**Lockable front bezel with dust filter, for 2U rack servers**

**Who needs it**
- Server builders who sell under several names, for shared equipment rooms.
- Passers-by must not reach the drives. Lint and coarse dust must be caught before the server's fans draw them in.

**Goals**
- Fitted and removed by hand from the cold aisle, with the server running.
- Locked with a key.
- Filter comes out for washing without tools.
- Room for the seller's nameplate, at least 30 x 7 mm.

**What it fits**
- 2U rack space to EIA-310: panel at most 88.1 mm high.
- Two chassis handles with flat inner faces, 432.5 to 433 mm apart.
- Each handle has two 4 mm holes, at least 5 mm deep, 66 mm apart and centred on the height. They lie 14 mm ahead of the flat chassis front.
- No other fixing points on the chassis.

**Targets**
- Projects at most 40 mm from the chassis front.
- Mass at most 350 g.
- At least 24% of the face open to air. The server gives off 500 W at a 15 K air rise.
- Release: one finger, at most 10 N.
- Closing: a push of at most 40 N, without working the release.
- Locked: a 100 N thumb push on the release must not free it.
- A 100 N pull or knock at mid-face must neither free nor break it.
- Inlet air 10 to 35 °C.
- Plastics UL 94 V-0; filter medium HF-1.

**Volume and cost**
- 20,000 a year.
- At most US$8 ex works, with lock, keys and tooling spread over three years.

**Design reasoning**

Positions are from the bezel's centre: x to the right, y up, z forward from the chassis front.

**What the handles dictate**

1. **Four pins carry the bezel.** The handle holes are the only fixings, so pins take weight and forward pull. The back rim seats on the chassis and takes pushes.
   - A 100 N pull at one end puts 50 N on each of its two pins. At the tip of a 3.5 mm pin, 4.2 mm from the end wall, bending is 50 x 4.2 / 4.2 mm³ = 50 MPa.
   - Pins moulded on the shell would be near the 55 MPa yield of PC-ABS. Even soft steel yields only at about 200 MPa, four times the stress, so the pins are separate.

2. **The body is 431.6 mm long.** This leaves 0.9 to 1.4 mm of side play.
   - The least play must cover 0.5 mm of moulding tolerance and growth against the steel chassis: 431.6 x 64e-6 x 12 K = 0.33 mm at 35 °C.
   - The pins stand 3.8 mm past the rim's ends, so at nominal length they still enter the widest handles by at least 2.4 mm.

**One finger, two pins**

3. **Only the right pair moves.** The fixed left pins, loose in their holes, act as a hinge. Latches at both ends would need two hands and twice the mechanism, which the cost aim rules out.

4. **One slider joins both latch pins to the button.** Separate catches would need two fingers, 66 mm apart.
   - The stroke is 5 mm, ended by the button's stem in its slot. The tips finish 0.8 mm inside the end wall's outer face.
   - Long arms run between shell rails and a steel cover. With the pin holes they guide the slider over about 30 mm, so it can skew only slightly.

5. **Two light springs return it.** Each is 0.6 mm stainless wire, 7 mm outside, with 15 active coils, giving about 0.29 N/mm.
   - Compressed 5.8 mm at rest and 10.8 mm at full stroke, the pair gives 3.4 and 6.2 N. That leaves room for friction under the 10 N limit.

6. **A ramp on each latch pin closes the bezel without the button.** It lies at 41° to the pin's axis and is 3.8 mm long. It starts on the rim's line, so the handle edge meets it anywhere in the side play.
   - The springs reach 5.5 N as the pins go in. With friction of 0.3 on the ramp and 0.1 in greased guides, the push is 5.5 x 0.95 / (0.43 - 0.095) = 16 N.
   - If both frictions reach 0.37, their angles add up to 41° and the ramp jams. The silicone grease is therefore part of the design.
   - The pins' front sides are straight, so a forward pull does not cam them inward.

**A lock that blocks the slider**

7. **The key turns a cam into the slider's way.** A lock that hooked the chassis has nothing to hook. Here a catalogue M12 cam lock at x = 180 turns its cam 90°, to stand 0.2 mm from a lug on the slider.
   - A push on the button runs along the cam to the lock's axis and does not turn it.
   - The lug is a PBT channel. At its root 100 N x 5.6 mm gives about 33 MPa, two thirds of the 50 MPa yield that I expect of a lubricated V-0 PBT.
   - The lock needs only 16 mm from panel to cam, so its screw head stays 3 mm clear of the chassis.
   - The cover's hole fits the lock's flats more closely than the shell's does, so steel takes a forced turn.

**Air through the whole filter**

8. **Five slots, 7 mm high, form the grille.** After pad, uprights and filter grid about 10,300 mm² stays clear, 27% of the face.
   - Cooling 500 W at 15 K takes 500 / (1.2 x 1005 x 15) = 0.028 m³/s, or 2.7 m/s in the slots.

9. **The foam stands 3 mm behind the louvres.** Laid against them, it would pass air only at the slots. Set back, it works over 345 x 61 mm, at 1.3 m/s.
   - It is 6 mm reticulated foam of 30 pores an inch, class HF-1. A snap-in grid squeezes its edge to 4.2 mm on a land 2 mm wide.
   - Three finger tabs bend the grid's top rim off rigid hooks. Screws would need a tool.

10. **A soft foam strip seals the rim to the chassis.** An open rim would let air past the filter. The strip is 3 mm wide and 7 mm high, and stands 1 mm proud of the rim. Only the 4 mm farthest from the chassis is stuck to the walls, so 3 mm is free to be squeezed.
    - The pins' play in the handles lets the rim stand 0.25 mm off the chassis. At the latch end, their play in the shell adds 0.2 mm. That leaves at least 1 - 0.45 = 0.55 mm of squeeze, almost a fifth of the free foam.
    - At an estimated 3 kPa, its 3,000 mm² push back with 9 N, half of it at the latch end. Until the latch pins leave their holes, this adds 4.5 x (0.3 + 0.1) = 1.8 N of friction to the release.

**Shell material and shape**

11. **The shell is injection-moulded PC-ABS V-0.** A 1 mm steel box of this size weighs about 0.47 kg even with 27% of its face cut away. Aluminium could meet the mass, but louvres, hooks, bosses and rails would become extra pieces. One moulding has them all, which suits 20,000 a year and the cost aim.
    - The wall is 2 mm. The face is bowed, 35 mm deep in the middle and 27 mm at the ends.
    - Three uprights, 2 mm thick, carry the louvres. Fourteen ribs tie each of the top and bottom walls to the filter land.

**How each piece is made**

- **Shell:** outside draft is 1.5°. A slide at each end forms the pin holes. The hooks' barbs lie behind slots, which saves lifters in the tool.
- **Slider:** moulded PBT V-0, lubricated for low friction, parted on the pins' axes, with one slide for the bores.
- **Button:** moulded ABS V-0 in dark red, as a hollow cap with a D-shaped stem.
- **Filter grid:** moulded PC-ABS V-0, drafted bars.
- **Pins:** cold-headed C10C steel, knurled and nickel plated. The latch pins' ramps are milled before plating.
- **Latch cover and cam:** stamped from 0.91 mm galvanised strip and 1.52 mm plain steel; the cam is zinc plated afterwards.
- **Filter:** cut on a steel-rule die.
- **Rim seal:** one strip of soft HF-1 polyurethane foam, slit to 3 x 7 mm, with a 4 mm band of adhesive on its outer side.
- **Nameplate:** 38 x 8 mm blanked aluminium, painted black. It is separate, so one shell serves every seller.
- **Springs:** coiled with closed ends.
- **Bought:** lock with nut and two keys, five equal 2.9 x 9.5 thread-forming screws, an M3 screw and two washers.

**Order of assembly**

1. Press the fixed pins into the shell and the latch pins into the slider.
2. Grease the guides, lower the slider in and pass its pins out through the end wall.
3. Insert the button from the front and screw it to the slider.
4. Fit the lock and nut. They follow the slider, which could not pass the nut's corner on its way in.
5. Drop in the springs, then screw on the latch cover.
6. Fit the cam, washers and screw.
7. Stick the seal round the inside of the rim. Lay in the foam, snap in the grid and stick on the nameplate.

**Check against the brief**

- **Rack height:** to be tested on mouldings. The shell is 87.6 mm high, and growth at 35 °C takes 87.6 x 64e-6 x 12 K = 0.07 mm. That leaves 88.1 - 87.6 - 0.07 = 0.43 mm for moulding tolerance, where a shell of 88 mm would have only 0.03 mm.
- **Projection:** met, 35 mm of the 40 allowed.
- **Mass:** met, 315 g by design, against at most 350 g.
- **Open area:** met, 27% where 24% is asked.
- **Nameplate:** met, 38 x 8 mm for a least size of 30 x 7 mm.
- **Handling without tools:** met for the bezel. It is worked from the cold aisle and has no electrical connection, so the server can keep running. The filter tabs should need 2 to 10 N, to be tested.
- **Release force:** 6.2 N from the springs at full stroke, an estimated 8 N with friction. The peak comes just before the pins leave their holes: 5.5 N from the springs, 1.8 N from the rim seal and 1.8 N of other friction make 9.1 N. To be tested.
- **Closing push:** to be tested. With 4.5 N for the rim seal, I estimate about 32 N at a ramp friction of 0.45, but over 75 N at 0.6, so rough handles would miss the target. At 0.6 the release too would take 10.5 N. The handles' finish must be asked of the buyer before release; if their friction can pass about 0.5, the springs must be lighter.
- **Locked, 100 N on the button:** to be tested. At nominal length the pins should stay 1.5 mm engaged in the widest handles. The cam's nose has a flat only 1 mm wide and will mark the lug: 100 N / (1 x 1.52 mm) = 66 MPa, above its expected yield. The flat must be widened.
- **Reach to the drives:** the grille's 7 mm slots keep a 12 mm standard test finger from them. The lock's hold is to be tested, as above.
- **100 N pull or knock:** to be tested. I estimate about 40 MPa in the sharpest grille corner, against a yield of 55 MPa.
- **Temperature:** to be tested. At 35 °C the longest shell has only 0.07 mm to spare in the closest handles, and near 38 °C it touches them. At 10 °C shrinkage takes about 0.36 mm from the pins' hold in the widest handles.
- **Flame class:** not yet shown. The slider is of lubricated V-0 PBT, since ordinary acetal is only HB. The lug, the pins' press fit and the guides' friction are to be tested in it. The other plastics are V-0 and both foams are HF-1. Such ratings hold only from a listed thickness, and the shell's ribs thin to 0.9 mm, so each grade's UL listing must be checked against the drawn sections.
- **Cost:** not costed. The single shell moulding without lifters, catalogue lock, stamped plates and common screw serve it.
- **Dust:** to be tested. The foam strip keeps 0.55 mm of squeeze with the rim at its farthest from the chassis, so it should close the way round the filter. Its squeeze adds to the closing push and the release force, so both are to be tested with it.
- **Open weak spot:** the long walls are soft at their rear edges: an estimated 2 mm under 30 N. A thicker or beaded edge has to be worked out.

Release waits for the changes and tests above and for a costing.

design.py (build123d, millimetres) builds the pieces and their assembly, and ends with product, the parts list, where each made piece names the folder of its shop programs. Its other words: bodies: what moves as one, the first standing still; joins: how the copies of a body hold; joints: a tree, each at 0 in the pose drawn; after: joints that move first; holds_by: the pair that keeps a setting, or hand, or load; stops: copies that meet at the end of a range; springs: their two ends; order: each copy with the way it comes from, and how far; show: about six seconds of the product at work; stands: false if it is held, hung or bolted down; mounted: what a wall, door or bench holds; part_of: the larger machine; carries: the load of its use; yearly: how many are made in a year; spec: the ratings, loads, sizes and flows of such a product; tools: tool points with their payload.

FILE: design.py
"""2U server front bezel with slide latch, key lock and dust filter.

Pieces are drawn face up: x along the bezel, y up its face, z forward from the back rim.
"""
from math import radians, tan

from build123d import *


# Shell
LENGTH, HEIGHT = 431.6, 87.6  # with room to grow between the handles, and within the 88.1 of an EIA-310 2U panel
DEPTH, BOW = 35, 8  # depth at the middle, and how far the ends fall back
WALL, RIB, RIB_TIP, ROOT_R = 2, 1.2, 0.9, 0.5
DRAFT, SLOT_DRAFT, RIB_DRAFT, RECESS_DRAFT = 1.5, 1, 0.5, 10
END_R, EDGE_R = 4, 2.5
PLAY = 0.2  # between moulded faces that slide

# Grille and face
GRILLE_X, GRILLE_Y, GRILLE_L = -17, -3.5, 346
SLOTS, SLOT_H, SLOT_PITCH, LOUVRE_EDGE = 5, 7, 13.7, 0.6
GRILLE_H = (SLOTS - 1) * SLOT_PITCH + SLOT_H
UPRIGHTS, UPRIGHT_PITCH, UPRIGHT_W, UPRIGHT_BACK = 3, 96, 2, 3
LOUVRE_Z = 22  # the louvres' backs
TIES, TIE_PITCH, TIE_X, TIE_Z = 14, 24, -12, 7  # ribs that tie the top and bottom walls to the grille
GROOVE_W, GROOVE_DEEP = 1.2, 0.4
NOTCH_W, NOTCH_H, NOTCH_DEEP = 2.5, 2, 1
PAD, PAD_R, PAD_X, PAD_RISE = 30, 1.5, -163, 0.5
BADGE_L, BADGE_H, BADGE_R, BADGE_Y, BADGE_T = 38, 8, 2, 34.5, 0.46
BADGE_Z = DEPTH - 0.6  # floor of its pocket
RECESS_H = 24
GRIP_L, WELL_L = 19, 54  # finger recess, and recess for lock and button
GRIP_Z, WELL_Z, FLOOR_T = 21, 24, 2.5  # their floors

# Filter, grid and their hooks
SLOT_LEAN = (DEPTH - LOUVRE_Z) * tan(radians(SLOT_DRAFT))
THROAT_L, THROAT_H = GRILLE_L - 2 * SLOT_LEAN, GRILLE_H - 2 * SLOT_LEAN
PLENUM, LAND, FILTER_T, FILTER_R, FILTER_OVER, SQUEEZE = 3, 2, 6, 1, 1, 0.3
FILTER_Z = LOUVRE_Z - PLENUM  # the land round the grille, on which the grid's rim pinches the foam
GRID_L, GRID_H, GRID_T, GRID_BAR = THROAT_L + 2 * LAND, THROAT_H + 2 * LAND, 5, 2
CROSS_XS = (-6 * TIE_PITCH, -UPRIGHT_PITCH, 0, UPRIGHT_PITCH)  # the first stiffens the rim at the left hooks
GRID_Z = FILTER_Z - FILTER_T * (1 - SQUEEZE) - GRID_T
FILTER_L, FILTER_H = GRID_L + 2 * FILTER_OVER, GRID_H + 2 * FILTER_OVER
HOOK_XS, HOOK_W, HOOK_FOOT, BARB, BARB_H = (-168, -24, 120), 8, 14, 1, 2.8
TAB_XS, TAB_W, TAB_H, NICK_W = (-156, -36, 132), 10, 5, HOOK_FOOT - 2 * PLAY
SEAL_W, SEAL_H, SEAL_FREE = 3, 6, 7  # foam strip inside the rim: its height squeezed level with the rim, and as cut

# Pins for the chassis handles, to the maker's own pattern: holes of 4, in handles 432.5 to 433 apart
# The holes lie PIN_Z ahead of the chassis front, on which the back rim seats; the pins take only weight and pull
PIN_D, PIN_PITCH, PIN_OUT = 3.5, 66, 3.8
PIN_Z, COLLAR_D, COLLAR_T, COLLAR_FLAT, KNURL_L, BARREL_D = 14, 5.5, 1.2, 2, 8, 7.5
PIN_HOLE = PIN_D + 2 * PLAY  # running hole
PIN_BORE = PIN_D - 0.02  # press fit: the knurl's crests rise to about 3.7 and bite, but are drawn plain
RAMP_L, RAMP_ANGLE = PIN_OUT, 41  # lead-in on the back of each latch pin, from the rim's line to a blunt tip
TIP_X = LENGTH / 2 + PIN_OUT
END_X = LENGTH / 2 - PIN_Z * tan(radians(DRAFT))  # the end wall's outside, at the pins
STOP_X = END_X - WALL - 0.05  # a latch pin's collar at rest
SINK_X = END_X - COLLAR_T  # seat of a fixed pin's collar, which lies flush with the end wall
CORE_W, CORE_H, CORE_Z = 5.4, 7.4, 21.7  # pocket that cores a fixed pin's boss from the end

# Catalogue miniature cam lock: M12 x 1 with flats, for a panel hole of 12 x 10.7
LOCK_X, LOCK_HEAD_D, LOCK_HEAD_T, PLUG_D = 180, 15, 2, 9.5
LOCK_D, LOCK_FLATS, HOLE_FLATS, LOCK_L, LOCK_LUG = 12, 10.4, 10.7, 16, 1
NUT_AF, NUT_T, SQUARE, SQUARE_R, KEY_TURN = 16, 2.5, 5, 0.8, 90
CAM_T, CAM_W, CAM_R, CAM_REACH, CAM_HOLE, WASHER_T = 1.52, 11, 5, 15, SQUARE + 0.1, 0.5
WASHER_D, WASHER_BORE, CAM_SCREW_D, CAM_SCREW_L, TAPPED_L = 7, 3.2, 3, 6, 7  # M3
KEYWAY = (1.4, 5.5, 11)
CAM_Z, CAM_GAP = WELL_Z - LOCK_L - CAM_T, 0.2  # the gap is the locked slider's free travel

# Button
BUTTON_X, BUTTON_L, BUTTON_W, BUTTON_R, NOSE_BULGE, SCOOP_X, SCOOP_R = 205, 17, 21, 2.5, 2.5, 10, 14
BUTTON_H, BUTTON_WALL, BUTTON_DRAFT, SCOOP_DEEP, RIDGE_W, RIDGE_SLOPE = 8, 1.5, 2, 4.5, 2, 40
BUTTON_Z = WELL_Z + 2 * PLAY  # clear of the recess floor
STROKE, STEM, STEM_BORE_L = 5, 6, 11.4

# Slider, springs and cover; the latch pins' holes, the rails and the runners take a silicone grease
WEB_T, LUG_W, LUG_L, SLIDER_RIB, SKID_Y, ARM_WALL = 2.4, 10, 5, 1.5, 12, 1.8
WEB_Z = PIN_Z + WEB_T / 2
SLIDER_X0, SLIDER_X1 = LOCK_X + CAM_REACH + CAM_GAP, STOP_X - COLLAR_T
BARREL_X = SLIDER_X1 - KNURL_L
SPRING_D, SPRING_WIRE, SPRING_COILS, SPRING_FREE = 7, 0.6, 15, 24
SPRING_X, POST_L, POCKET_W = 186, 4, 7.6  # each spring lies in a pocket of the slider, against a post of the shell
SPRING_L = BARREL_X - SPRING_X
COVER_Z, COVER_T, COVER_X, COVER_L, COVER_H, COVER_R = 10, 0.91, 191, 44, 78, 3
RAIL_Z = 2 * PIN_Z - COVER_Z  # the slider's arms run between these rails and the cover
KEY_HOLE = (LOCK_FLATS + 0.2, LOCK_D + 0.4, 2)
WINDOW, WINDOW_X = (LUG_L + STROKE + 2, LUG_W + 2, 1), SLIDER_X0 + (LUG_L - STROKE) / 2
BOSS_D, PILOT_D, BOSS_XS, BOSS_Y, RELIEF_D, RELIEF_DEEP = 5.8, 2.4, (SPRING_X - RIB_TIP / 2, 208.5), 21, 9, 0.6
SCREW_D, SCREW_L, SCREW_HOLE, SCREW_SEAT, SCREW_SINK = 2.9, 9.5, 3.3, 6.2, 1

PIN_YS = (PIN_PITCH / 2, -PIN_PITCH / 2)
BOSSES = [(x, y) for x in BOSS_XS for y in (BOSS_Y, -BOSS_Y)]
GRILLE = Pos(GRILLE_X, GRILLE_Y)
HOOK_PLACES = [Pos(x - GRILLE_X, 0) * Rot(0, 0, turn) * Pos(0, THROAT_H / 2) for x in HOOK_XS for turn in (0, 180)]
UP, DOWN = (Align.CENTER, Align.CENTER, Align.MIN), (Align.CENTER, Align.CENTER, Align.MAX)
FROM_LEFT, FROM_RIGHT, FROM_BELOW = (Align.MIN, Align.CENTER), (Align.MAX, Align.CENTER), (Align.CENTER, Align.MIN)


def lean(depth, angle):
    """How far a drafted wall moves over that depth."""
    return depth * tan(radians(angle))


def extrude_drafted(amount, angle, mode=Mode.ADD):
    """Extrudes the last sketch along z, so that it narrows by the draft angle."""
    prism = extrude(amount=amount, dir=(0, 0, 1), mode=Mode.PRIVATE)
    box = prism.bounding_box()
    root = Plane((0, 0, box.min.Z if amount > 0 else box.max.Z), z_dir=(0, 0, amount))
    add([s.draft(s.faces().filter_by(Plane.XY, reverse=True), root, angle) for s in prism.solids()], mode=mode)


def bowed(inset):
    """All that lies behind the bowed face, moved in by inset."""
    radius = ((LENGTH / 2) ** 2 + BOW ** 2) / (2 * BOW)
    with BuildPart() as slab:
        with BuildSketch(Plane.XZ):
            with Locations((0, DEPTH - radius)):
                Circle(radius - inset)
            Rectangle(LENGTH + 20, 2 * DEPTH, align=FROM_BELOW, mode=Mode.INTERSECT)
        extrude(amount=HEIGHT, both=True)
    return slab.part


def body(inset):
    """The shell's drafted and rounded body, or the room inside it."""
    with BuildPart() as block:
        with BuildSketch():
            Rectangle(LENGTH - 2 * inset, HEIGHT - 2 * inset)
        extrude_drafted(DEPTH + 1, DRAFT)
        add(bowed(inset), mode=Mode.INTERSECT)
        fillet(block.edges().filter_by(Axis.Y).group_by(Axis.Z)[-1], END_R - inset)
        fillet([e for e in block.edges() if e.center().Z > 1 and abs(e.center().Y) > HEIGHT / 4], EDGE_R - inset)
    return block.part


def recesses(grow=0, deeper=0):
    """Finger recess and lock recess, each open at its end of the bezel."""
    with BuildPart() as cut:
        for side, length, floor in ((-1, GRIP_L, GRIP_Z), (1, WELL_L, WELL_Z)):
            with BuildSketch(Plane.XY.offset(DEPTH)):
                flare = 2 * (grow + lean(BOW, RECESS_DRAFT))
                with Locations((side * LENGTH / 2, 0)):
                    SlotOverall(2 * length + flare, RECESS_H + flare)
            extrude_drafted(floor - deeper - DEPTH, RECESS_DRAFT)
        fillet([e for e in cut.edges() if e.bounding_box().max.Z < WELL_Z + 1], ROOT_R + grow)
    return cut.part


def slots(grow):
    """Outline of the five slots, less the pad."""
    with BuildSketch() as outline:
        with Locations(GRILLE), GridLocations(0, SLOT_PITCH, 1, SLOTS):
            Rectangle(GRILLE_L + 2 * grow, SLOT_H + 2 * grow)
        with Locations((PAD_X, GRILLE_Y)):
            RectangleRounded(PAD - 2 * grow, PAD - 2 * grow, PAD_R - grow, mode=Mode.SUBTRACT)
    return outline.sketch


def room():
    """The hollow behind the face, which leaves the louvres, the land and the recesses their walls."""
    with BuildPart() as louvres:
        with BuildSketch(Plane.XY.offset(DEPTH)), Locations(GRILLE):
            flare = 2 * lean(DEPTH - FILTER_Z, SLOT_DRAFT)
            Rectangle(GRID_L + flare, GRID_H + flare)
        extrude_drafted(FILTER_Z - DEPTH, SLOT_DRAFT)
        with BuildSketch(Plane.XY.offset(LOUVRE_Z)) as plenum:  # the uprights hold the foam off the louvres
            with Locations(GRILLE):
                Rectangle(THROAT_L, THROAT_H)
            with GridLocations(UPRIGHT_PITCH, 0, UPRIGHTS, 1):
                Rectangle(UPRIGHT_W, HEIGHT, mode=Mode.SUBTRACT)
        extrude(amount=-PLENUM, mode=Mode.SUBTRACT)
        with BuildSketch(Plane.XY.offset(LOUVRE_Z)):  # louvres and pad are cored from behind
            add(plenum.sketch_local)
            add(slots(RIB - SLOT_LEAN), mode=Mode.SUBTRACT)
            with Locations((PAD_X, GRILLE_Y)), GridLocations(0, SLOT_PITCH, 1, 2):  # the louvres' walls run on behind the pad
                with GridLocations(0, SLOT_PITCH - SLOT_H + 2 * SLOT_LEAN - RIB, 1, 2):
                    Rectangle(PAD, RIB, mode=Mode.SUBTRACT)
        extrude_drafted(DEPTH - LOUVRE_Z - 1, RIB_DRAFT, Mode.SUBTRACT)
    with BuildPart() as hollow:
        with Locations(*[(x, y, RAIL_Z) for x, y in BOSSES]):  # the face is thinned round each boss against sink
            Cylinder(RELIEF_D / 2, DEPTH, align=UP)
        add(body(WALL - RELIEF_DEEP), mode=Mode.INTERSECT)
        add(body(WALL))
        add([louvres.part, recesses(WALL, FLOOR_T)], mode=Mode.SUBTRACT)
    return hollow.part


def end_ribs():
    # Bosses, rails and posts for the latch, and bosses for the fixed pins
    tall, pin_y, post_w = DEPTH - COVER_Z, PIN_PITCH / 2, POCKET_W - PLAY
    thick = 2 * lean(tall, RIB_DRAFT)
    root = RIB_TIP + thick
    with BuildPart() as ribs:
        with BuildSketch(Plane.XY.offset(DEPTH)), Locations((KNURL_L - SINK_X + thick / 2, pin_y)):  # grips a pin's whole knurl
            Rectangle(2 * KNURL_L, BARREL_D + thick, align=FROM_RIGHT)
        extrude_drafted(-tall, RIB_DRAFT)
        fillet(ribs.edges().filter_by(Axis.X).group_by(Axis.Z)[0], BARREL_D / 2 - PLAY)
        with BuildSketch(Plane.XY.offset(DEPTH)):  # rails in front of a spring and its arm
            with Locations((BOSS_XS[0], BOSS_Y + 2)):
                Rectangle(root, HEIGHT / 2 - BOSS_Y, align=FROM_BELOW)
            with Locations((BOSS_XS[0], pin_y)):
                Rectangle(LENGTH / 2 - BOSS_XS[0], root, align=FROM_LEFT)
        extrude_drafted(RAIL_Z - DEPTH, RIB_DRAFT)
        with BuildSketch(Plane.XY.offset(DEPTH)):  # spring post, and the tie from a boss to the end wall
            with Locations((BOSS_XS[0] + root / 2, pin_y)):
                Rectangle(POST_L, post_w, align=FROM_RIGHT)
            with Locations((BOSS_XS[0] - root / 2, pin_y)):
                Rectangle(POST_L, post_w - 2 * root, align=FROM_RIGHT, mode=Mode.SUBTRACT)
            with Locations((BOSS_XS[1] + 2, BOSS_Y)):
                Rectangle(LENGTH / 2 - BOSS_XS[1], root, align=FROM_LEFT)
        extrude_drafted(PLAY - tall, RIB_DRAFT)
        with Locations(*[(x, BOSS_Y, COVER_Z) for x in BOSS_XS]):
            Cone(BOSS_D / 2, (BOSS_D + thick) / 2, tall, align=UP)
            Cone(PILOT_D / 2, (PILOT_D - thick) / 2, tall, align=UP, mode=Mode.SUBTRACT)
            Cylinder(SCREW_HOLE / 2, 1, align=UP, mode=Mode.SUBTRACT)  # leads the screw in
        mirror(about=Plane.XZ)
        add(body(WALL / 2), mode=Mode.INTERSECT)
    return ribs.part


def ties():
    # Ribs from the land to the top and bottom walls, which also centre the filter grid and back its hooks
    edge = GRID_H / 2 + PLAY
    half = [(edge - 1, DEPTH + 1), (edge - 1, FILTER_Z), (edge, FILTER_Z), (edge + lean(FILTER_Z - GRID_Z, SLOT_DRAFT), GRID_Z),
            (edge + 2, TIE_Z)]
    with BuildPart() as bay:
        with BuildSketch(Plane.YZ):
            Polygon(*half, *[(-y, z) for y, z in reversed(half)], align=None)
        extrude(amount=LENGTH / 2, both=True)
        with Locations(*HOOK_PLACES), Locations((0, LAND, GRID_Z)):
            Box(HOOK_W, 1, FILTER_Z - GRID_Z, align=UP, mode=Mode.SUBTRACT)
    with BuildPart() as ribs:
        with BuildSketch(Plane.XY.offset(DEPTH)), Locations((TIE_X, 0)), GridLocations(TIE_PITCH, 0, TIES, 1):
            Rectangle(RIB_TIP + 2 * lean(DEPTH - TIE_Z, RIB_DRAFT), HEIGHT)
        extrude_drafted(TIE_Z - DEPTH, RIB_DRAFT)
        add(GRILLE * bay.part, mode=Mode.SUBTRACT)
        add(body(WALL / 2), mode=Mode.INTERSECT)
    return ribs.part


def barb():
    """A hook's inner face as (y, z): root, neck and square barb."""
    neck = -lean(FILTER_Z - GRID_Z, RIB_DRAFT)
    return [(0, FILTER_Z), (neck, GRID_Z), (neck - BARB, GRID_Z)]


def hook():
    # Stands on the land, with its barb behind an outer slot; the shoulders of its foot stop the grid
    root, neck, edge = barb()
    tip = GRID_Z - BARB_H
    with BuildPart() as post:
        with BuildSketch(Plane.XY.offset(FILTER_Z)):
            Rectangle(HOOK_FOOT, 4 * LAND)
        extrude_drafted(GRID_Z + GRID_T + PLAY - FILTER_Z, RIB_DRAFT)
        with BuildSketch(Plane.XY.offset(FILTER_Z)):
            Rectangle(HOOK_W, 4 * LAND)
        extrude_drafted(tip - FILTER_Z, RIB_DRAFT)
        with BuildSketch(Plane.YZ):
            Polygon(root, neck, edge, (edge[0], GRID_Z - 0.5), (PLAY, tip), (LAND - PLAY, tip), (LAND, FILTER_Z), align=None)
        extrude(amount=HOOK_FOOT, both=True, mode=Mode.INTERSECT)
    return post.part


def pin_holes(side):
    """Holes through one end: running holes on the right, counterbored press fits and their bosses' pockets on the left."""
    with BuildPart() as holes:
        if side < 0:
            with BuildSketch(Plane.XY.offset(WALL)), Locations((0, PIN_Z - CORE_Z)), GridLocations(PIN_PITCH, 0, 2, 1):
                RectangleRounded(CORE_W, CORE_H, ROOT_R)
            extrude_drafted(RIB - WALL - KNURL_L, RIB_DRAFT)
        with GridLocations(PIN_PITCH, 0, 2, 1):
            if side > 0:
                Cylinder(PIN_HOLE / 2, 2 * WALL)
            else:
                Cylinder(COLLAR_D / 2 + PLAY, WALL, align=UP)
                Cylinder(PIN_BORE / 2, KNURL_L + 1, align=DOWN)
    return Plane((side * SINK_X, 0, PIN_Z), x_dir=(0, 1, 0), z_dir=(side, 0, 0)) * holes.part


def make_shell():
    with BuildPart() as mouths:  # the slots run on in front of the upright ribs
        with BuildSketch(Plane.XY.offset(DEPTH + 1)):
            add(slots(lean(1, SLOT_DRAFT)))
        extrude_drafted(LOUVRE_Z - DEPTH - 1, SLOT_DRAFT)
    with BuildPart() as uprights:
        with BuildSketch(Plane.XY.offset(LOUVRE_Z)), Locations((0, GRILLE_Y)), GridLocations(UPRIGHT_PITCH, 0, UPRIGHTS, 1):
            Rectangle(UPRIGHT_W, GRILLE_H + RIB)
        extrude_drafted(DEPTH - LOUVRE_Z, RIB_DRAFT)
        add(bowed(UPRIGHT_BACK), mode=Mode.INTERSECT)
    with BuildPart() as pad:
        with BuildSketch(Plane.XY.offset(DEPTH)), Locations((PAD_X, GRILLE_Y)):
            RectangleRounded(PAD - 2 * LOUVRE_EDGE, PAD - 2 * LOUVRE_EDGE, PAD_R - LOUVRE_EDGE)
        extrude(amount=-BOW)
        add(bowed(-PAD_RISE), mode=Mode.INTERSECT)
    with BuildPart() as grooves:  # a fine groove crosses the louvres over each rib
        with BuildSketch(Plane.XY.offset(DEPTH)), Locations((0, GRILLE_Y)), GridLocations(UPRIGHT_PITCH, 0, UPRIGHTS, 1):
            Rectangle(GROOVE_W, GRILLE_H - SLOT_H)
        extrude(amount=-BOW)
        add(bowed(GROOVE_DEEP), mode=Mode.SUBTRACT)
    with BuildPart() as notches:  # a small notch stands over each end of a slot
        with BuildSketch(Plane.XY.offset(DEPTH)), Locations(GRILLE * Pos(0, SLOT_H / 2)):
            with GridLocations(GRILLE_L - NOTCH_W + 2 * LOUVRE_EDGE, SLOT_PITCH, 2, SLOTS):
                Rectangle(NOTCH_W, 2 * NOTCH_H)
        extrude(amount=-BOW)
        add(bowed(NOTCH_DEEP), mode=Mode.SUBTRACT)
    with BuildPart() as shell:
        add(body(0))
        add([mouths.part - uprights.part, recesses()], mode=Mode.SUBTRACT)
        face = shell.faces().filter_by(GeomType.CYLINDER).sort_by(SortBy.AREA)[-1]
        chamfer([e for wire in face.inner_wires() for e in wire.edges()], LOUVRE_EDGE)
        add(pad.part)
        add([grooves.part, notches.part, room()], mode=Mode.SUBTRACT)
        add([end_ribs(), ties()])
        with Locations(GRILLE), Locations(*HOOK_PLACES):
            add(hook())
        with BuildSketch(Plane.XY.offset(BADGE_Z)), Locations((0, BADGE_Y)):
            RectangleRounded(BADGE_L + 2 * PLAY, BADGE_H + 2 * PLAY, BADGE_R + PLAY)
        extrude(amount=WALL, mode=Mode.SUBTRACT)
        with BuildSketch(Plane.XY.offset(WELL_Z)):
            with Locations((LOCK_X, 0)):  # the lock's panel hole, 0.1 over its thread
                Circle(LOCK_D / 2 + 0.05)
                Rectangle(HOLE_FLATS, RECESS_H, mode=Mode.INTERSECT)
            with Locations((BUTTON_X - STEM / 2 - STROKE, 0)):  # the stem's slot ends the stroke
                RectangleRounded(STEM + STROKE + 2 * PLAY, STEM + 2 * PLAY, ROOT_R, align=FROM_LEFT)
        extrude(amount=-FLOOR_T, mode=Mode.SUBTRACT)
        add([pin_holes(1), pin_holes(-1)], mode=Mode.SUBTRACT)
    return shell.part


def make_badge():
    with BuildPart() as badge:
        with BuildSketch():
            RectangleRounded(BADGE_L, BADGE_H, BADGE_R)
        extrude(amount=BADGE_T)
    return badge.part


def make_filter():
    # Notched round the hooks' feet
    with BuildPart() as foam:
        with BuildSketch() as outline:
            Rectangle(FILTER_L, FILTER_H)
            with Locations(*HOOK_PLACES):
                Rectangle(NICK_W, 2 * LAND, align=FROM_BELOW, mode=Mode.SUBTRACT)
            fillet(outline.vertices(), FILTER_R)
        extrude(amount=FILTER_T)
    return foam.part

def make_filter_grid():
    # Its rim lies behind the land, its bars behind uprights and louvres; the rim steps in round each hook
    step = -barb()[1][0] + PLAY
    with BuildPart() as grid:
        with BuildSketch():
            RectangleRounded(GRID_L, GRID_H, LAND)
            with Locations(*HOOK_PLACES), Locations((0, -step)):
                RectangleRounded(HOOK_W + 1, 2 * LAND, ROOT_R, align=FROM_BELOW, mode=Mode.SUBTRACT)
        extrude_drafted(GRID_T, RIB_DRAFT)
        with BuildSketch(Plane.XY.offset(GRID_T)) as bays:
            Rectangle(THROAT_L, THROAT_H)
            with Locations(*[(x - GRILLE_X, 0) for x in CROSS_XS]):
                Rectangle(GRID_BAR, GRID_H, mode=Mode.SUBTRACT)
            with Locations(*HOOK_PLACES):
                Rectangle(HOOK_W + 1 + 2 * LAND, 2 * (step + LAND), mode=Mode.SUBTRACT)
            fillet(bays.vertices(), 1)
        extrude_drafted(-GRID_T, RIB_DRAFT, Mode.SUBTRACT)
        with BuildSketch(), GridLocations(0, SLOT_PITCH, 1, 2):  # these only back the foam against the suction
            Rectangle(THROAT_L + LAND, GRID_BAR)
        extrude_drafted(GRID_T - SQUEEZE * FILTER_T, RIB_DRAFT)
        with BuildSketch(), Locations(*[(x - GRILLE_X, (GRID_H - LAND) / 2) for x in TAB_XS]):
            RectangleRounded(TAB_W, LAND - PLAY, ROOT_R)  # a finger on each tab bends the top rim off its hook
        extrude_drafted(-TAB_H, RIB_DRAFT)
    return grid.part


def make_rim_seal():
    # One strip, stuck round the inside of the walls; drawn squeezed against the chassis
    with BuildPart() as seal:
        with BuildSketch():
            RectangleRounded(LENGTH - 2 * WALL, HEIGHT - 2 * WALL, 1)
        extrude_drafted(SEAL_H, DRAFT)
        with BuildSketch():
            RectangleRounded(LENGTH - 2 * (WALL + SEAL_W), HEIGHT - 2 * (WALL + SEAL_W), 1)
        extrude(amount=SEAL_H, mode=Mode.SUBTRACT)
    return seal.part


def pin_profile(nose):
    """Radius and height from the collar's seat: knurled shank, collar, then the nose."""
    r, big = PIN_D / 2, COLLAR_D / 2
    return [(0, -KNURL_L), (r - 0.2, -KNURL_L), (r, 0.5 - KNURL_L), (r, 0), (big - 0.2, 0), (big, 0.2),
            (big, COLLAR_T - 0.2), (big - 0.2, COLLAR_T), (r, COLLAR_T), *nose, (0, nose[-1][1])]


FIXED_PIN = pin_profile([(PIN_D / 2, TIP_X - SINK_X - 1.2), (PIN_D / 2 - 0.6, TIP_X - SINK_X)])
LATCH_PIN = pin_profile([(PIN_D / 2, TIP_X - SLIDER_X1)])


def turned(profile):
    with BuildPart() as solid:
        with BuildSketch(Plane.XZ):
            Polygon(*profile, align=None)
        revolve()
    return solid.part

def make_fixed_pin():
    return turned(FIXED_PIN)


def make_latch_pin():
    # The flat of its collar lies on a lip of the slider, so that the ramp faces the back
    with BuildPart() as pin:
        add(turned(LATCH_PIN))
        split(bisect_by=Plane.YZ.offset(COLLAR_FLAT), keep=Keep.BOTTOM)
        split(bisect_by=Plane((PIN_D / 2, 0, TIP_X - SLIDER_X1 - RAMP_L), z_dir=(1, 0, lean(1, RAMP_ANGLE))), keep=Keep.BOTTOM)
    return pin.part


def stem_outline(size):
    """A D, so that the button goes into its socket one way only."""
    with BuildSketch() as outline:
        Rectangle(size, size)
        fillet(outline.vertices().group_by(Axis.X)[-1], size / 2 - ROOT_R)
        fillet(outline.vertices().group_by(Axis.X)[0], 2 * ROOT_R)
    return outline.sketch


def make_slider():
    # A yoke at the pins' level, with two spring pockets, a socket for the button and a lug for the cam
    span, socket = SLIDER_X1 - SLIDER_X0, BUTTON_X - SLIDER_X0
    runner_h, skid_h, lug_h = WELL_Z - FLOOR_T - PLAY - WEB_Z, WEB_Z - WEB_T - COVER_Z - PLAY, WEB_Z - WEB_T - CAM_Z + 0.5
    pocket_l, pocket_x = SPRING_L + POST_L + 2 * PLAY, BARREL_X - SLIDER_X0
    back = Plane.XY.offset(-WEB_T / 2)
    with BuildPart() as slider:
        with BuildSketch():  # arms round the springs
            with Locations(*[(pocket_x - pocket_l / 2, y) for y in PIN_YS]):
                RectangleRounded(pocket_l + 2 * ARM_WALL, POCKET_W + 2 * ARM_WALL, ARM_WALL)
                RectangleRounded(pocket_l, POCKET_W, ROOT_R, mode=Mode.SUBTRACT)
        extrude_drafted(RAIL_Z - PIN_Z - PLAY, RIB_DRAFT)
        mirror(about=Plane.XY)
        with BuildSketch():
            RectangleRounded(span, PIN_PITCH - POCKET_W - ARM_WALL, 1, align=FROM_LEFT)
            with Locations((span, 0)):
                Rectangle(KNURL_L - 1, PIN_PITCH, align=FROM_RIGHT)
            with Locations((span, BOSS_Y), (span, -BOSS_Y)):  # room for the cover's bosses
                SlotCenterToCenter(2 * (SLIDER_X1 - BOSS_XS[1]), BOSS_D + 1.4, mode=Mode.SUBTRACT)
        extrude(amount=WEB_T / 2, both=True)
        with Locations(Plane.YZ.offset(span)), GridLocations(PIN_PITCH, 0, 2, 1):  # barrels for the pins
            Cylinder(BARREL_D / 2, KNURL_L - 1, align=DOWN)
            Cylinder(PIN_BORE / 2, KNURL_L + 1, align=DOWN, mode=Mode.SUBTRACT)
        with BuildSketch(Plane.YZ.offset(span)), GridLocations(PIN_PITCH, 0, 2, 1):  # lips under the collars' flats
            with Locations((0, -COLLAR_FLAT - 0.1)):
                Rectangle(PIN_D, RIB, align=(Align.CENTER, Align.MAX))
        extrude(amount=COLLAR_T - PLAY)
        with BuildSketch(Plane.XY.offset(WEB_T / 2)):  # runner under the recess floor
            RectangleRounded(span, STEM + 2 * SLIDER_RIB + PLAY, 1, align=FROM_LEFT)
        extrude_drafted(runner_h, RIB_DRAFT)
        with BuildSketch(Plane.XY.offset(WEB_T / 2 + runner_h)):
            with Locations((socket, 0)):
                add(stem_outline(STEM + 0.1))
            with Locations((SLIDER_RIB, 0)), GridLocations(0, (STEM + SLIDER_RIB) / 2, 1, 2):  # a rib backs the socket
                RectangleRounded(socket - STEM / 2 - 2 * SLIDER_RIB, (STEM - SLIDER_RIB) / 2, ROOT_R, align=FROM_LEFT)
            with Locations((span, 0)):
                RectangleRounded(2 * (span - socket - SLIDER_RIB) - STEM, STEM + 0.1, 1)
        extrude_drafted(-runner_h, RIB_DRAFT, Mode.SUBTRACT)
        with BuildSketch(back):  # lug that meets the cam
            Rectangle(LUG_L, LUG_W, align=FROM_LEFT)
            with Locations((2 * LUG_L - WEB_T, 0)):
                RectangleRounded(2 * LUG_L, LUG_W - 2 * SLIDER_RIB, 0.5, mode=Mode.SUBTRACT)
        extrude_drafted(-lug_h, RIB_DRAFT)
        with BuildSketch(back), Locations((0, SKID_Y), (0, -SKID_Y)):  # skids on the cover
            Rectangle(span, SLIDER_RIB, align=FROM_LEFT)
        extrude_drafted(-skid_h, RIB_DRAFT)
        with Locations(Pos(socket, 0, -WEB_T / 2) * Rot(180, 0, 0)):
            CounterBoreHole(SCREW_HOLE / 2, SCREW_SEAT / 2, SCREW_SINK, WEB_T)
    return slider.part


def scoop(grow):
    """The fingertip's place; its steep wall takes the push, and lets the finger draw the bezel forward."""
    with BuildPart() as cut:
        with BuildSketch(Plane.XY.offset(BUTTON_H)), Locations((SCOOP_X, 0)):
            Circle(SCOOP_R + grow)
        extrude_drafted(-SCOOP_DEEP - grow, BUTTON_DRAFT)
        fillet(cut.edges().sort_by(Axis.Z)[0], 1 + grow)
    return cut.part


def button_cap(inset):
    """The button's cap, or the hollow under it, which follows the scoop and the ridge."""
    x, y, crest = BUTTON_L / 2 - inset, BUTTON_W / 2 - inset, SCOOP_R + RIDGE_W
    with BuildPart() as cap:
        with BuildSketch() as outline:
            with BuildLine():
                nose = ThreePointArc((NOSE_BULGE - x, y), (-x, 0), (NOSE_BULGE - x, -y))
                Polyline(nose @ 1, (x, -y), (x, y), nose @ 0)
            make_face()
            fillet(outline.vertices(), BUTTON_R - inset)
        extrude_drafted(BUTTON_H - 2 * inset, BUTTON_DRAFT)
        with Locations((SCOOP_X, 0)):  # the ridge falls away toward the lock
            Cone(crest + lean(BUTTON_H, RIDGE_SLOPE), crest, BUTTON_H, align=UP, mode=Mode.INTERSECT)
        add(scoop(inset), mode=Mode.SUBTRACT)
        if not inset:  # the edges that a finger meets
            sides = cap.faces().filter_by(lambda face: face.bounding_box().min.Z < PLAY)
            tops, flat = cap.faces() - sides, cap.faces().sort_by(Axis.Z)[-1]
            fillet([e for e in cap.edges() if e in flat.edges() or (e in tops.edges() and e in sides.edges())], ROOT_R)
    return cap.part


def make_button():
    reach, floor = BUTTON_Z - WEB_Z, BUTTON_H - SCOOP_DEEP - BUTTON_WALL / 2
    with BuildPart() as button:
        add(button_cap(0))
        add(button_cap(BUTTON_WALL), mode=Mode.SUBTRACT)
        with BuildSketch(Plane.XY.offset(floor)):  # stem
            add(stem_outline(STEM + 2 * lean(floor, RIB_DRAFT)))
        extrude_drafted(-reach - floor, RIB_DRAFT)
        with Locations((0, 0, -reach)):
            Cone(PILOT_D / 2, PILOT_D / 2 - lean(STEM_BORE_L, RIB_DRAFT), STEM_BORE_L, align=UP, mode=Mode.SUBTRACT)
    return button.part


def make_spring():
    with BuildPart() as spring:
        Cylinder(SPRING_D / 2, SPRING_L, align=UP)
        Hole(SPRING_D / 2 - SPRING_WIRE)
    return spring.part


def make_latch_cover():
    # It keys the lock's flats against a forced turn, and the slider's lug passes through its window
    with BuildPart() as cover:
        with BuildSketch():
            RectangleRounded(COVER_L, COVER_H, COVER_R)
            for x, hole in ((LOCK_X, KEY_HOLE), (WINDOW_X, WINDOW)):
                with Locations((x - COVER_X, 0)):
                    RectangleRounded(*hole, mode=Mode.SUBTRACT)
            with Locations(*[(x - COVER_X, y) for x, y in BOSSES]):
                Circle(SCREW_HOLE / 2, mode=Mode.SUBTRACT)
        extrude(amount=COVER_T)
    return cover.part


def make_cam():
    # Locked, its tip stands in the way of the slider's lug
    with BuildPart() as cam:
        with BuildSketch():
            with Locations((-CAM_W / 2, 0)):
                RectangleRounded(CAM_REACH + CAM_W / 2, CAM_W, CAM_R, align=FROM_LEFT)
            RectangleRounded(CAM_HOLE, CAM_HOLE, SQUARE_R, mode=Mode.SUBTRACT)
        extrude(amount=CAM_T)
    return cam.part


def make_lock_housing():
    """Bought. Its head bears on z = 0; the lug on its tail stops the plug."""
    with BuildPart() as housing:
        Cylinder(LOCK_D / 2, LOCK_L - PLAY, align=DOWN)
        Box(LOCK_FLATS, LOCK_D, LOCK_L, align=DOWN, mode=Mode.INTERSECT)
        with Locations((0, 0, -LOCK_L)):
            Cylinder(LOCK_D, LOCK_LUG, arc_size=2 * KEY_TURN, align=None, mode=Mode.SUBTRACT)
        Cylinder(LOCK_HEAD_D / 2, LOCK_HEAD_T, align=UP)
        chamfer(housing.edges().sort_by(Axis.Z)[-1], 1.2)
        Hole(PLUG_D / 2 - 1 + 0.05)
        with Locations((0, 0, LOCK_HEAD_T)):
            Hole(PLUG_D / 2 + 0.05, LOCK_HEAD_T + 0.05)
    return housing.part


def make_lock_plug():
    # Bought with the housing
    # Its stop washer is drawn as a segment on the plug
    with BuildPart() as plug:
        Cylinder(PLUG_D / 2, LOCK_HEAD_T, align=UP)
        Cylinder(PLUG_D / 2 - 1, LOCK_L, align=DOWN)
        with Locations((0, 0, -LOCK_L)):
            Cylinder(LOCK_FLATS / 2, LOCK_LUG - 0.1, arc_size=KEY_TURN, align=None)
        with BuildSketch(Plane.XY.offset(-LOCK_L)):
            RectangleRounded(SQUARE, SQUARE, SQUARE_R)
        extrude(amount=PLAY - CAM_T)
        with Locations((0, 0, -LOCK_L - CAM_T)):
            Cylinder(CAM_SCREW_D / 2, TAPPED_L, align=UP, mode=Mode.SUBTRACT)
        with Locations((0, 0, LOCK_HEAD_T)):
            Box(*KEYWAY, align=DOWN, mode=Mode.SUBTRACT)
            Cone(2, 3.2, 0.6, align=DOWN, mode=Mode.SUBTRACT)
    return plug.part


def make_lock_nut():
    with BuildPart() as nut:
        with BuildSketch():
            RegularPolygon(NUT_AF / 2, 6, major_radius=False, rotation=30)
            Circle(LOCK_D / 2, mode=Mode.SUBTRACT)
        extrude(amount=NUT_T)
    return nut.part


def make_screw(d, length, head_d, tip):
    """Pan head with a cross recess."""
    with BuildPart() as screw:
        add(turned([(0, -length), (tip[0], -length), (d / 2, tip[1] - length), (d / 2, 0), (head_d / 2, 0),
                    (head_d / 2, 1.2), (head_d / 2 - 1, 2.4), (0, 2.4)]))
        with Locations((0, 0, 2.4)), PolarLocations(0, 2, angular_range=180):
            Box(d, 0.7, 1.4, align=DOWN, mode=Mode.SUBTRACT)
    return screw.part


def make_washer():
    with BuildPart() as washer:
        Cylinder(WASHER_D / 2, WASHER_T, align=UP)
        Hole(WASHER_BORE / 2)
    return washer.part


STAND = Pos(0, 0, HEIGHT / 2) * Rot(90, 0, 0)  # upright, with its face toward -y
BACK, RIGHT, LEFT = Rot(180, 0, 0), Rot(0, 90, 0), Rot(0, -90, 0)


def at(x, y, z):
    return STAND * Pos(x, y, z)


def point(x, y, z):
    return list(at(x, y, z).position)


if __name__ == "__main__":
    fixed_pin, latch_pin, spring, washer = make_fixed_pin(), make_latch_pin(), make_spring(), make_washer()
    screw = make_screw(SCREW_D, SCREW_L, 5.5, (0.3, 2.3))
    assembly = Compound(children=[
        STAND * make_shell(),  # Shell-1
        at(0, BADGE_Y, BADGE_Z) * make_badge(),  # Badge-1
        at(GRILLE_X, GRILLE_Y, FILTER_Z - FILTER_T) * make_filter(),  # Filter-1
        at(GRILLE_X, GRILLE_Y, GRID_Z) * make_filter_grid(),  # Filter grid-1
        STAND * make_rim_seal(),  # Rim seal-1
        *[at(-SINK_X, y, PIN_Z) * LEFT * fixed_pin for y in PIN_YS],  # Fixed pin
        at(SLIDER_X0, 0, PIN_Z) * make_slider(),  # Slider-1
        *[at(SLIDER_X1, y, PIN_Z) * RIGHT * latch_pin for y in PIN_YS],  # Latch pin
        *[at(SPRING_X, y, PIN_Z) * RIGHT * spring for y in PIN_YS],  # Spring
        at(BUTTON_X, 0, BUTTON_Z) * make_button(),  # Button-1
        at(COVER_X, 0, COVER_Z - COVER_T) * make_latch_cover(),  # Latch cover-1
        *[at(x, y, COVER_Z - COVER_T) * BACK * screw for x, y in BOSSES],  # Screw
        at(BUTTON_X, 0, WEB_Z - WEB_T + SCREW_SINK) * BACK * screw,  # Screw-5
        at(LOCK_X, 0, WELL_Z) * make_lock_housing(),  # Lock housing-1
        at(LOCK_X, 0, WELL_Z) * make_lock_plug(),  # Lock plug-1
        at(LOCK_X, 0, WELL_Z - FLOOR_T - NUT_T) * make_lock_nut(),  # Lock nut-1
        at(LOCK_X, 0, CAM_Z) * make_cam(),  # Cam-1
        at(LOCK_X, 0, CAM_Z) * BACK * washer,  # Washer-1
        at(LOCK_X, 0, CAM_Z - WASHER_T) * BACK * washer,  # Spring washer-1
        at(LOCK_X, 0, CAM_Z - 2 * WASHER_T) * BACK * make_screw(CAM_SCREW_D, CAM_SCREW_L, 5.6, (1.15, 0.35)),  # Cam screw-1
    ])

LOCK = "miniature cam lock M12x1 x 16, five disc tumblers, 90 degrees, with two keys"  # the keys are not drawn
FRONT, REAR = [0, -1, 0], [0, 1, 0]
PINS = ["Fixed pin-1", "Fixed pin-2", "Latch pin-1", "Latch pin-2"]
product = {
    "name": "2U server front bezel",
    "yearly": 20000,
    "part_of": "2U rack server",
    "stands": False,
    "mounted": PINS,  # they lie with play in the holes of the chassis handles, and are not bolted
    "carries": [{"on": ["Shell-1"], "newtons": 100, "way": FRONT}],
    "pieces": {
        "Shell": {"folder": "shell", "material": "PC-ABS V0", "finish": "#3c3e46 plastic"},
        "Badge": {"folder": "badge", "material": "aluminium 5052-H32", "finish": "black paint"},
        "Filter": {"folder": "filter", "material": "foam", "finish": "black foam"},  # reticulated PU of 30 pores an inch, UL 94 HF-1, drawn unsqueezed
        "Filter grid": {"folder": "filter_grid", "material": "PC-ABS V0", "finish": "black plastic"},
        "Rim seal": {"folder": "rim_seal", "material": "foam", "finish": "black foam"},  # soft PU, UL 94 HF-1, cut to SEAL_FREE
        "Fixed pin": {"folder": "fixed_pin", "material": "cold-heading steel C10C", "finish": "nickel"},
        "Latch pin": {"folder": "latch_pin", "material": "cold-heading steel C10C", "finish": "nickel"},
        "Slider": {"folder": "slider", "material": "PBT V0", "finish": "black plastic"},  # a lubricated grade
        "Spring": {"folder": "spring", "material": "stainless steel 304", "finish": "stainless steel"},
        "Button": {"folder": "button", "material": "ABS V0", "finish": "#74283e plastic"},
        "Latch cover": {"folder": "latch_cover", "material": "galvanised steel DX51D", "finish": "zinc steel"},
        "Cam": {"folder": "cam", "material": "steel DC01", "finish": "zinc steel"},
        "Screw": {"bought": "TAPPING 2.9x9.5"},
        "Lock housing": {"bought": LOCK, "material": "zinc", "finish": "chrome", "grams": 7,
                         "threads": [{"male": True, "d": LOCK_D, "pitch": 1, "from": [0, 0, 0], "to": [0, 0, -12]}]},
        "Lock plug": {"bought": LOCK, "material": "zinc", "finish": "chrome", "grams": 5,
                      "threads": [{"male": False, "d": CAM_SCREW_D, "pitch": 0.5,
                                   "from": [0, 0, PLAY - LOCK_L - CAM_T], "to": [0, 0, TAPPED_L - LOCK_L - CAM_T]}]},
        "Lock nut": {"bought": "panel nut M12x1, 16 across flats", "material": "steel", "finish": "zinc steel", "grams": 2,
                     "threads": [{"male": False, "d": LOCK_D, "pitch": 1, "from": [0, 0, 0], "to": [0, 0, NUT_T]}]},
        "Washer": {"bought": "ISO7089 M3"},
        "Spring washer": {"bought": "DIN137 M3"},  # drawn flat
        "Cam screw": {"bought": "ISO7045 M3x6"},
    },
    "bodies": {
        "shell": ["Shell-1"],
        "latch": ["Slider-1", "Latch pin-1", "Latch pin-2", "Button-1", "Screw-5"],
        "plug": ["Lock plug-1", "Cam-1", "Washer-1", "Spring washer-1", "Cam screw-1"],
    },
    "joins": [
        ["Badge-1", "Shell-1", "glue"],  # by an adhesive film on its back, which is not drawn
        ["Rim seal-1", "Shell-1", "glue"],  # by a band of adhesive on its outer side, not drawn either
        ["Filter grid-1", "Shell-1", "snap"],  # the grid's rim bends, the hooks are rigid
        ["Fixed pin-1", "Shell-1", "press"], ["Fixed pin-2", "Shell-1", "press"],
        ["Latch pin-1", "Slider-1", "press"], ["Latch pin-2", "Slider-1", "press"],
    ],
    "joints": [
        {"name": "key", "type": "hinge", "on": "shell", "moves": "plug", "at": point(LOCK_X, 0, WELL_Z), "axis": FRONT,
         "range": [0, KEY_TURN], "holds_by": ["Lock plug-1", "Lock housing-1"]},  # by the tumblers inside
        {"name": "release", "type": "slide", "on": "shell", "moves": "latch", "at": point(BUTTON_X, 0, PIN_Z), "axis": [-1, 0, 0],
         "range": [0, STROKE], "after": {"key": KEY_TURN}},  # locked, the cam stops it after CAM_GAP
    ],
    "stops": [
        {"joint": "key", "at": 0, "between": ["Lock plug-1", "Lock housing-1"]},
        {"joint": "key", "at": KEY_TURN, "between": ["Lock plug-1", "Lock housing-1"]},
        {"joint": "release", "at": 0, "between": ["Latch pin-1", "Shell-1"]},
        {"joint": "release", "at": 0, "between": ["Latch pin-2", "Shell-1"]},
        {"joint": "release", "at": STROKE, "between": ["Button-1", "Shell-1"]},
    ],
    "springs": [{"copy": f"Spring-{k}", "from": ["shell", point(SPRING_X, y, PIN_Z)], "to": ["latch", point(BARREL_X, y, PIN_Z)]}
                for k, y in enumerate(PIN_YS, 1)],
    "order": [
        {"put": ["Shell-1"]},
        {"put": ["Fixed pin-1", "Fixed pin-2"], "from": [-1, 0, 0], "travel": 15},
        {"group": "latch", "steps": [
            {"put": ["Slider-1"]},
            {"put": ["Latch pin-1", "Latch pin-2"], "from": [1, 0, 0], "travel": 15}]},
        {"put": ["@latch"], "path": [[-6.45, 0, 0], [0, 30, 0]]},  # onto greased rails, and its pins through greased holes
        {"put": ["Button-1"], "from": FRONT, "travel": 25},
        {"put": ["Screw-5"], "from": REAR, "travel": 25},
        {"put": ["Lock housing-1", "Lock plug-1"], "from": FRONT, "travel": 30},
        {"put": ["Lock nut-1"], "from": REAR, "travel": 30},
        {"put": ["Spring-1", "Spring-2"], "from": REAR, "travel": 20},
        {"put": ["Latch cover-1"], "from": REAR, "travel": 15},
        {"put": ["Screw-1", "Screw-2", "Screw-3", "Screw-4"], "from": REAR, "travel": 22},
        {"put": ["Cam-1"], "from": REAR, "travel": 12},
        {"put": ["Washer-1"], "from": REAR, "travel": 12},
        {"put": ["Spring washer-1"], "from": REAR, "travel": 12},
        {"put": ["Cam screw-1"], "from": REAR, "travel": 15},
        {"put": ["Rim seal-1"], "from": REAR, "travel": 10},
        {"put": ["Filter-1"], "from": REAR, "travel": 25},
        {"put": ["Filter grid-1"], "from": REAR, "travel": 20},
        {"put": ["Badge-1"], "from": FRONT, "travel": 5},
    ],
    "show": [
        {"move": {"key": KEY_TURN}, "seconds": 1.5}, {"move": {"release": STROKE}, "seconds": 1.5},
        {"move": {"release": 0}, "seconds": 1}, {"move": {"key": 0}, "seconds": 1.5},
    ],
    "spec": {
        "mates": [],  # the pins follow the chassis maker's own pattern, and no standard
        "size": [2 * TIP_X, DEPTH, HEIGHT], "grams": 315,
        # The latch end swings forward first, and the fixed pins are then drawn out sideways
        "swap": {"pull": FRONT, "grip": "Shell-1", "release": "release", "tools": False},
        "air": {"in": FRONT, "watts": 500, "rise": 15},  # the server's heat and fans; the bezel has neither
        "work": [{"drive": "release", "by": "finger", "out": "release", "travel": STROKE}],  # button and pins move as one
        "loads": [{"joint": "release", "newtons": 100},  # a thumb on the button
                  {"on": "Cam-1", "newtons": 100, "way": [-1, 0, 0], "at": point(LOCK_X + CAM_REACH, 0, CAM_Z)},  # the same, locked
                  {"on": "Shell-1", "newtons": 100, "way": REAR, "at": point(0, GRILLE_Y + SLOT_PITCH / 2, DEPTH)}],  # a knock
    },
}
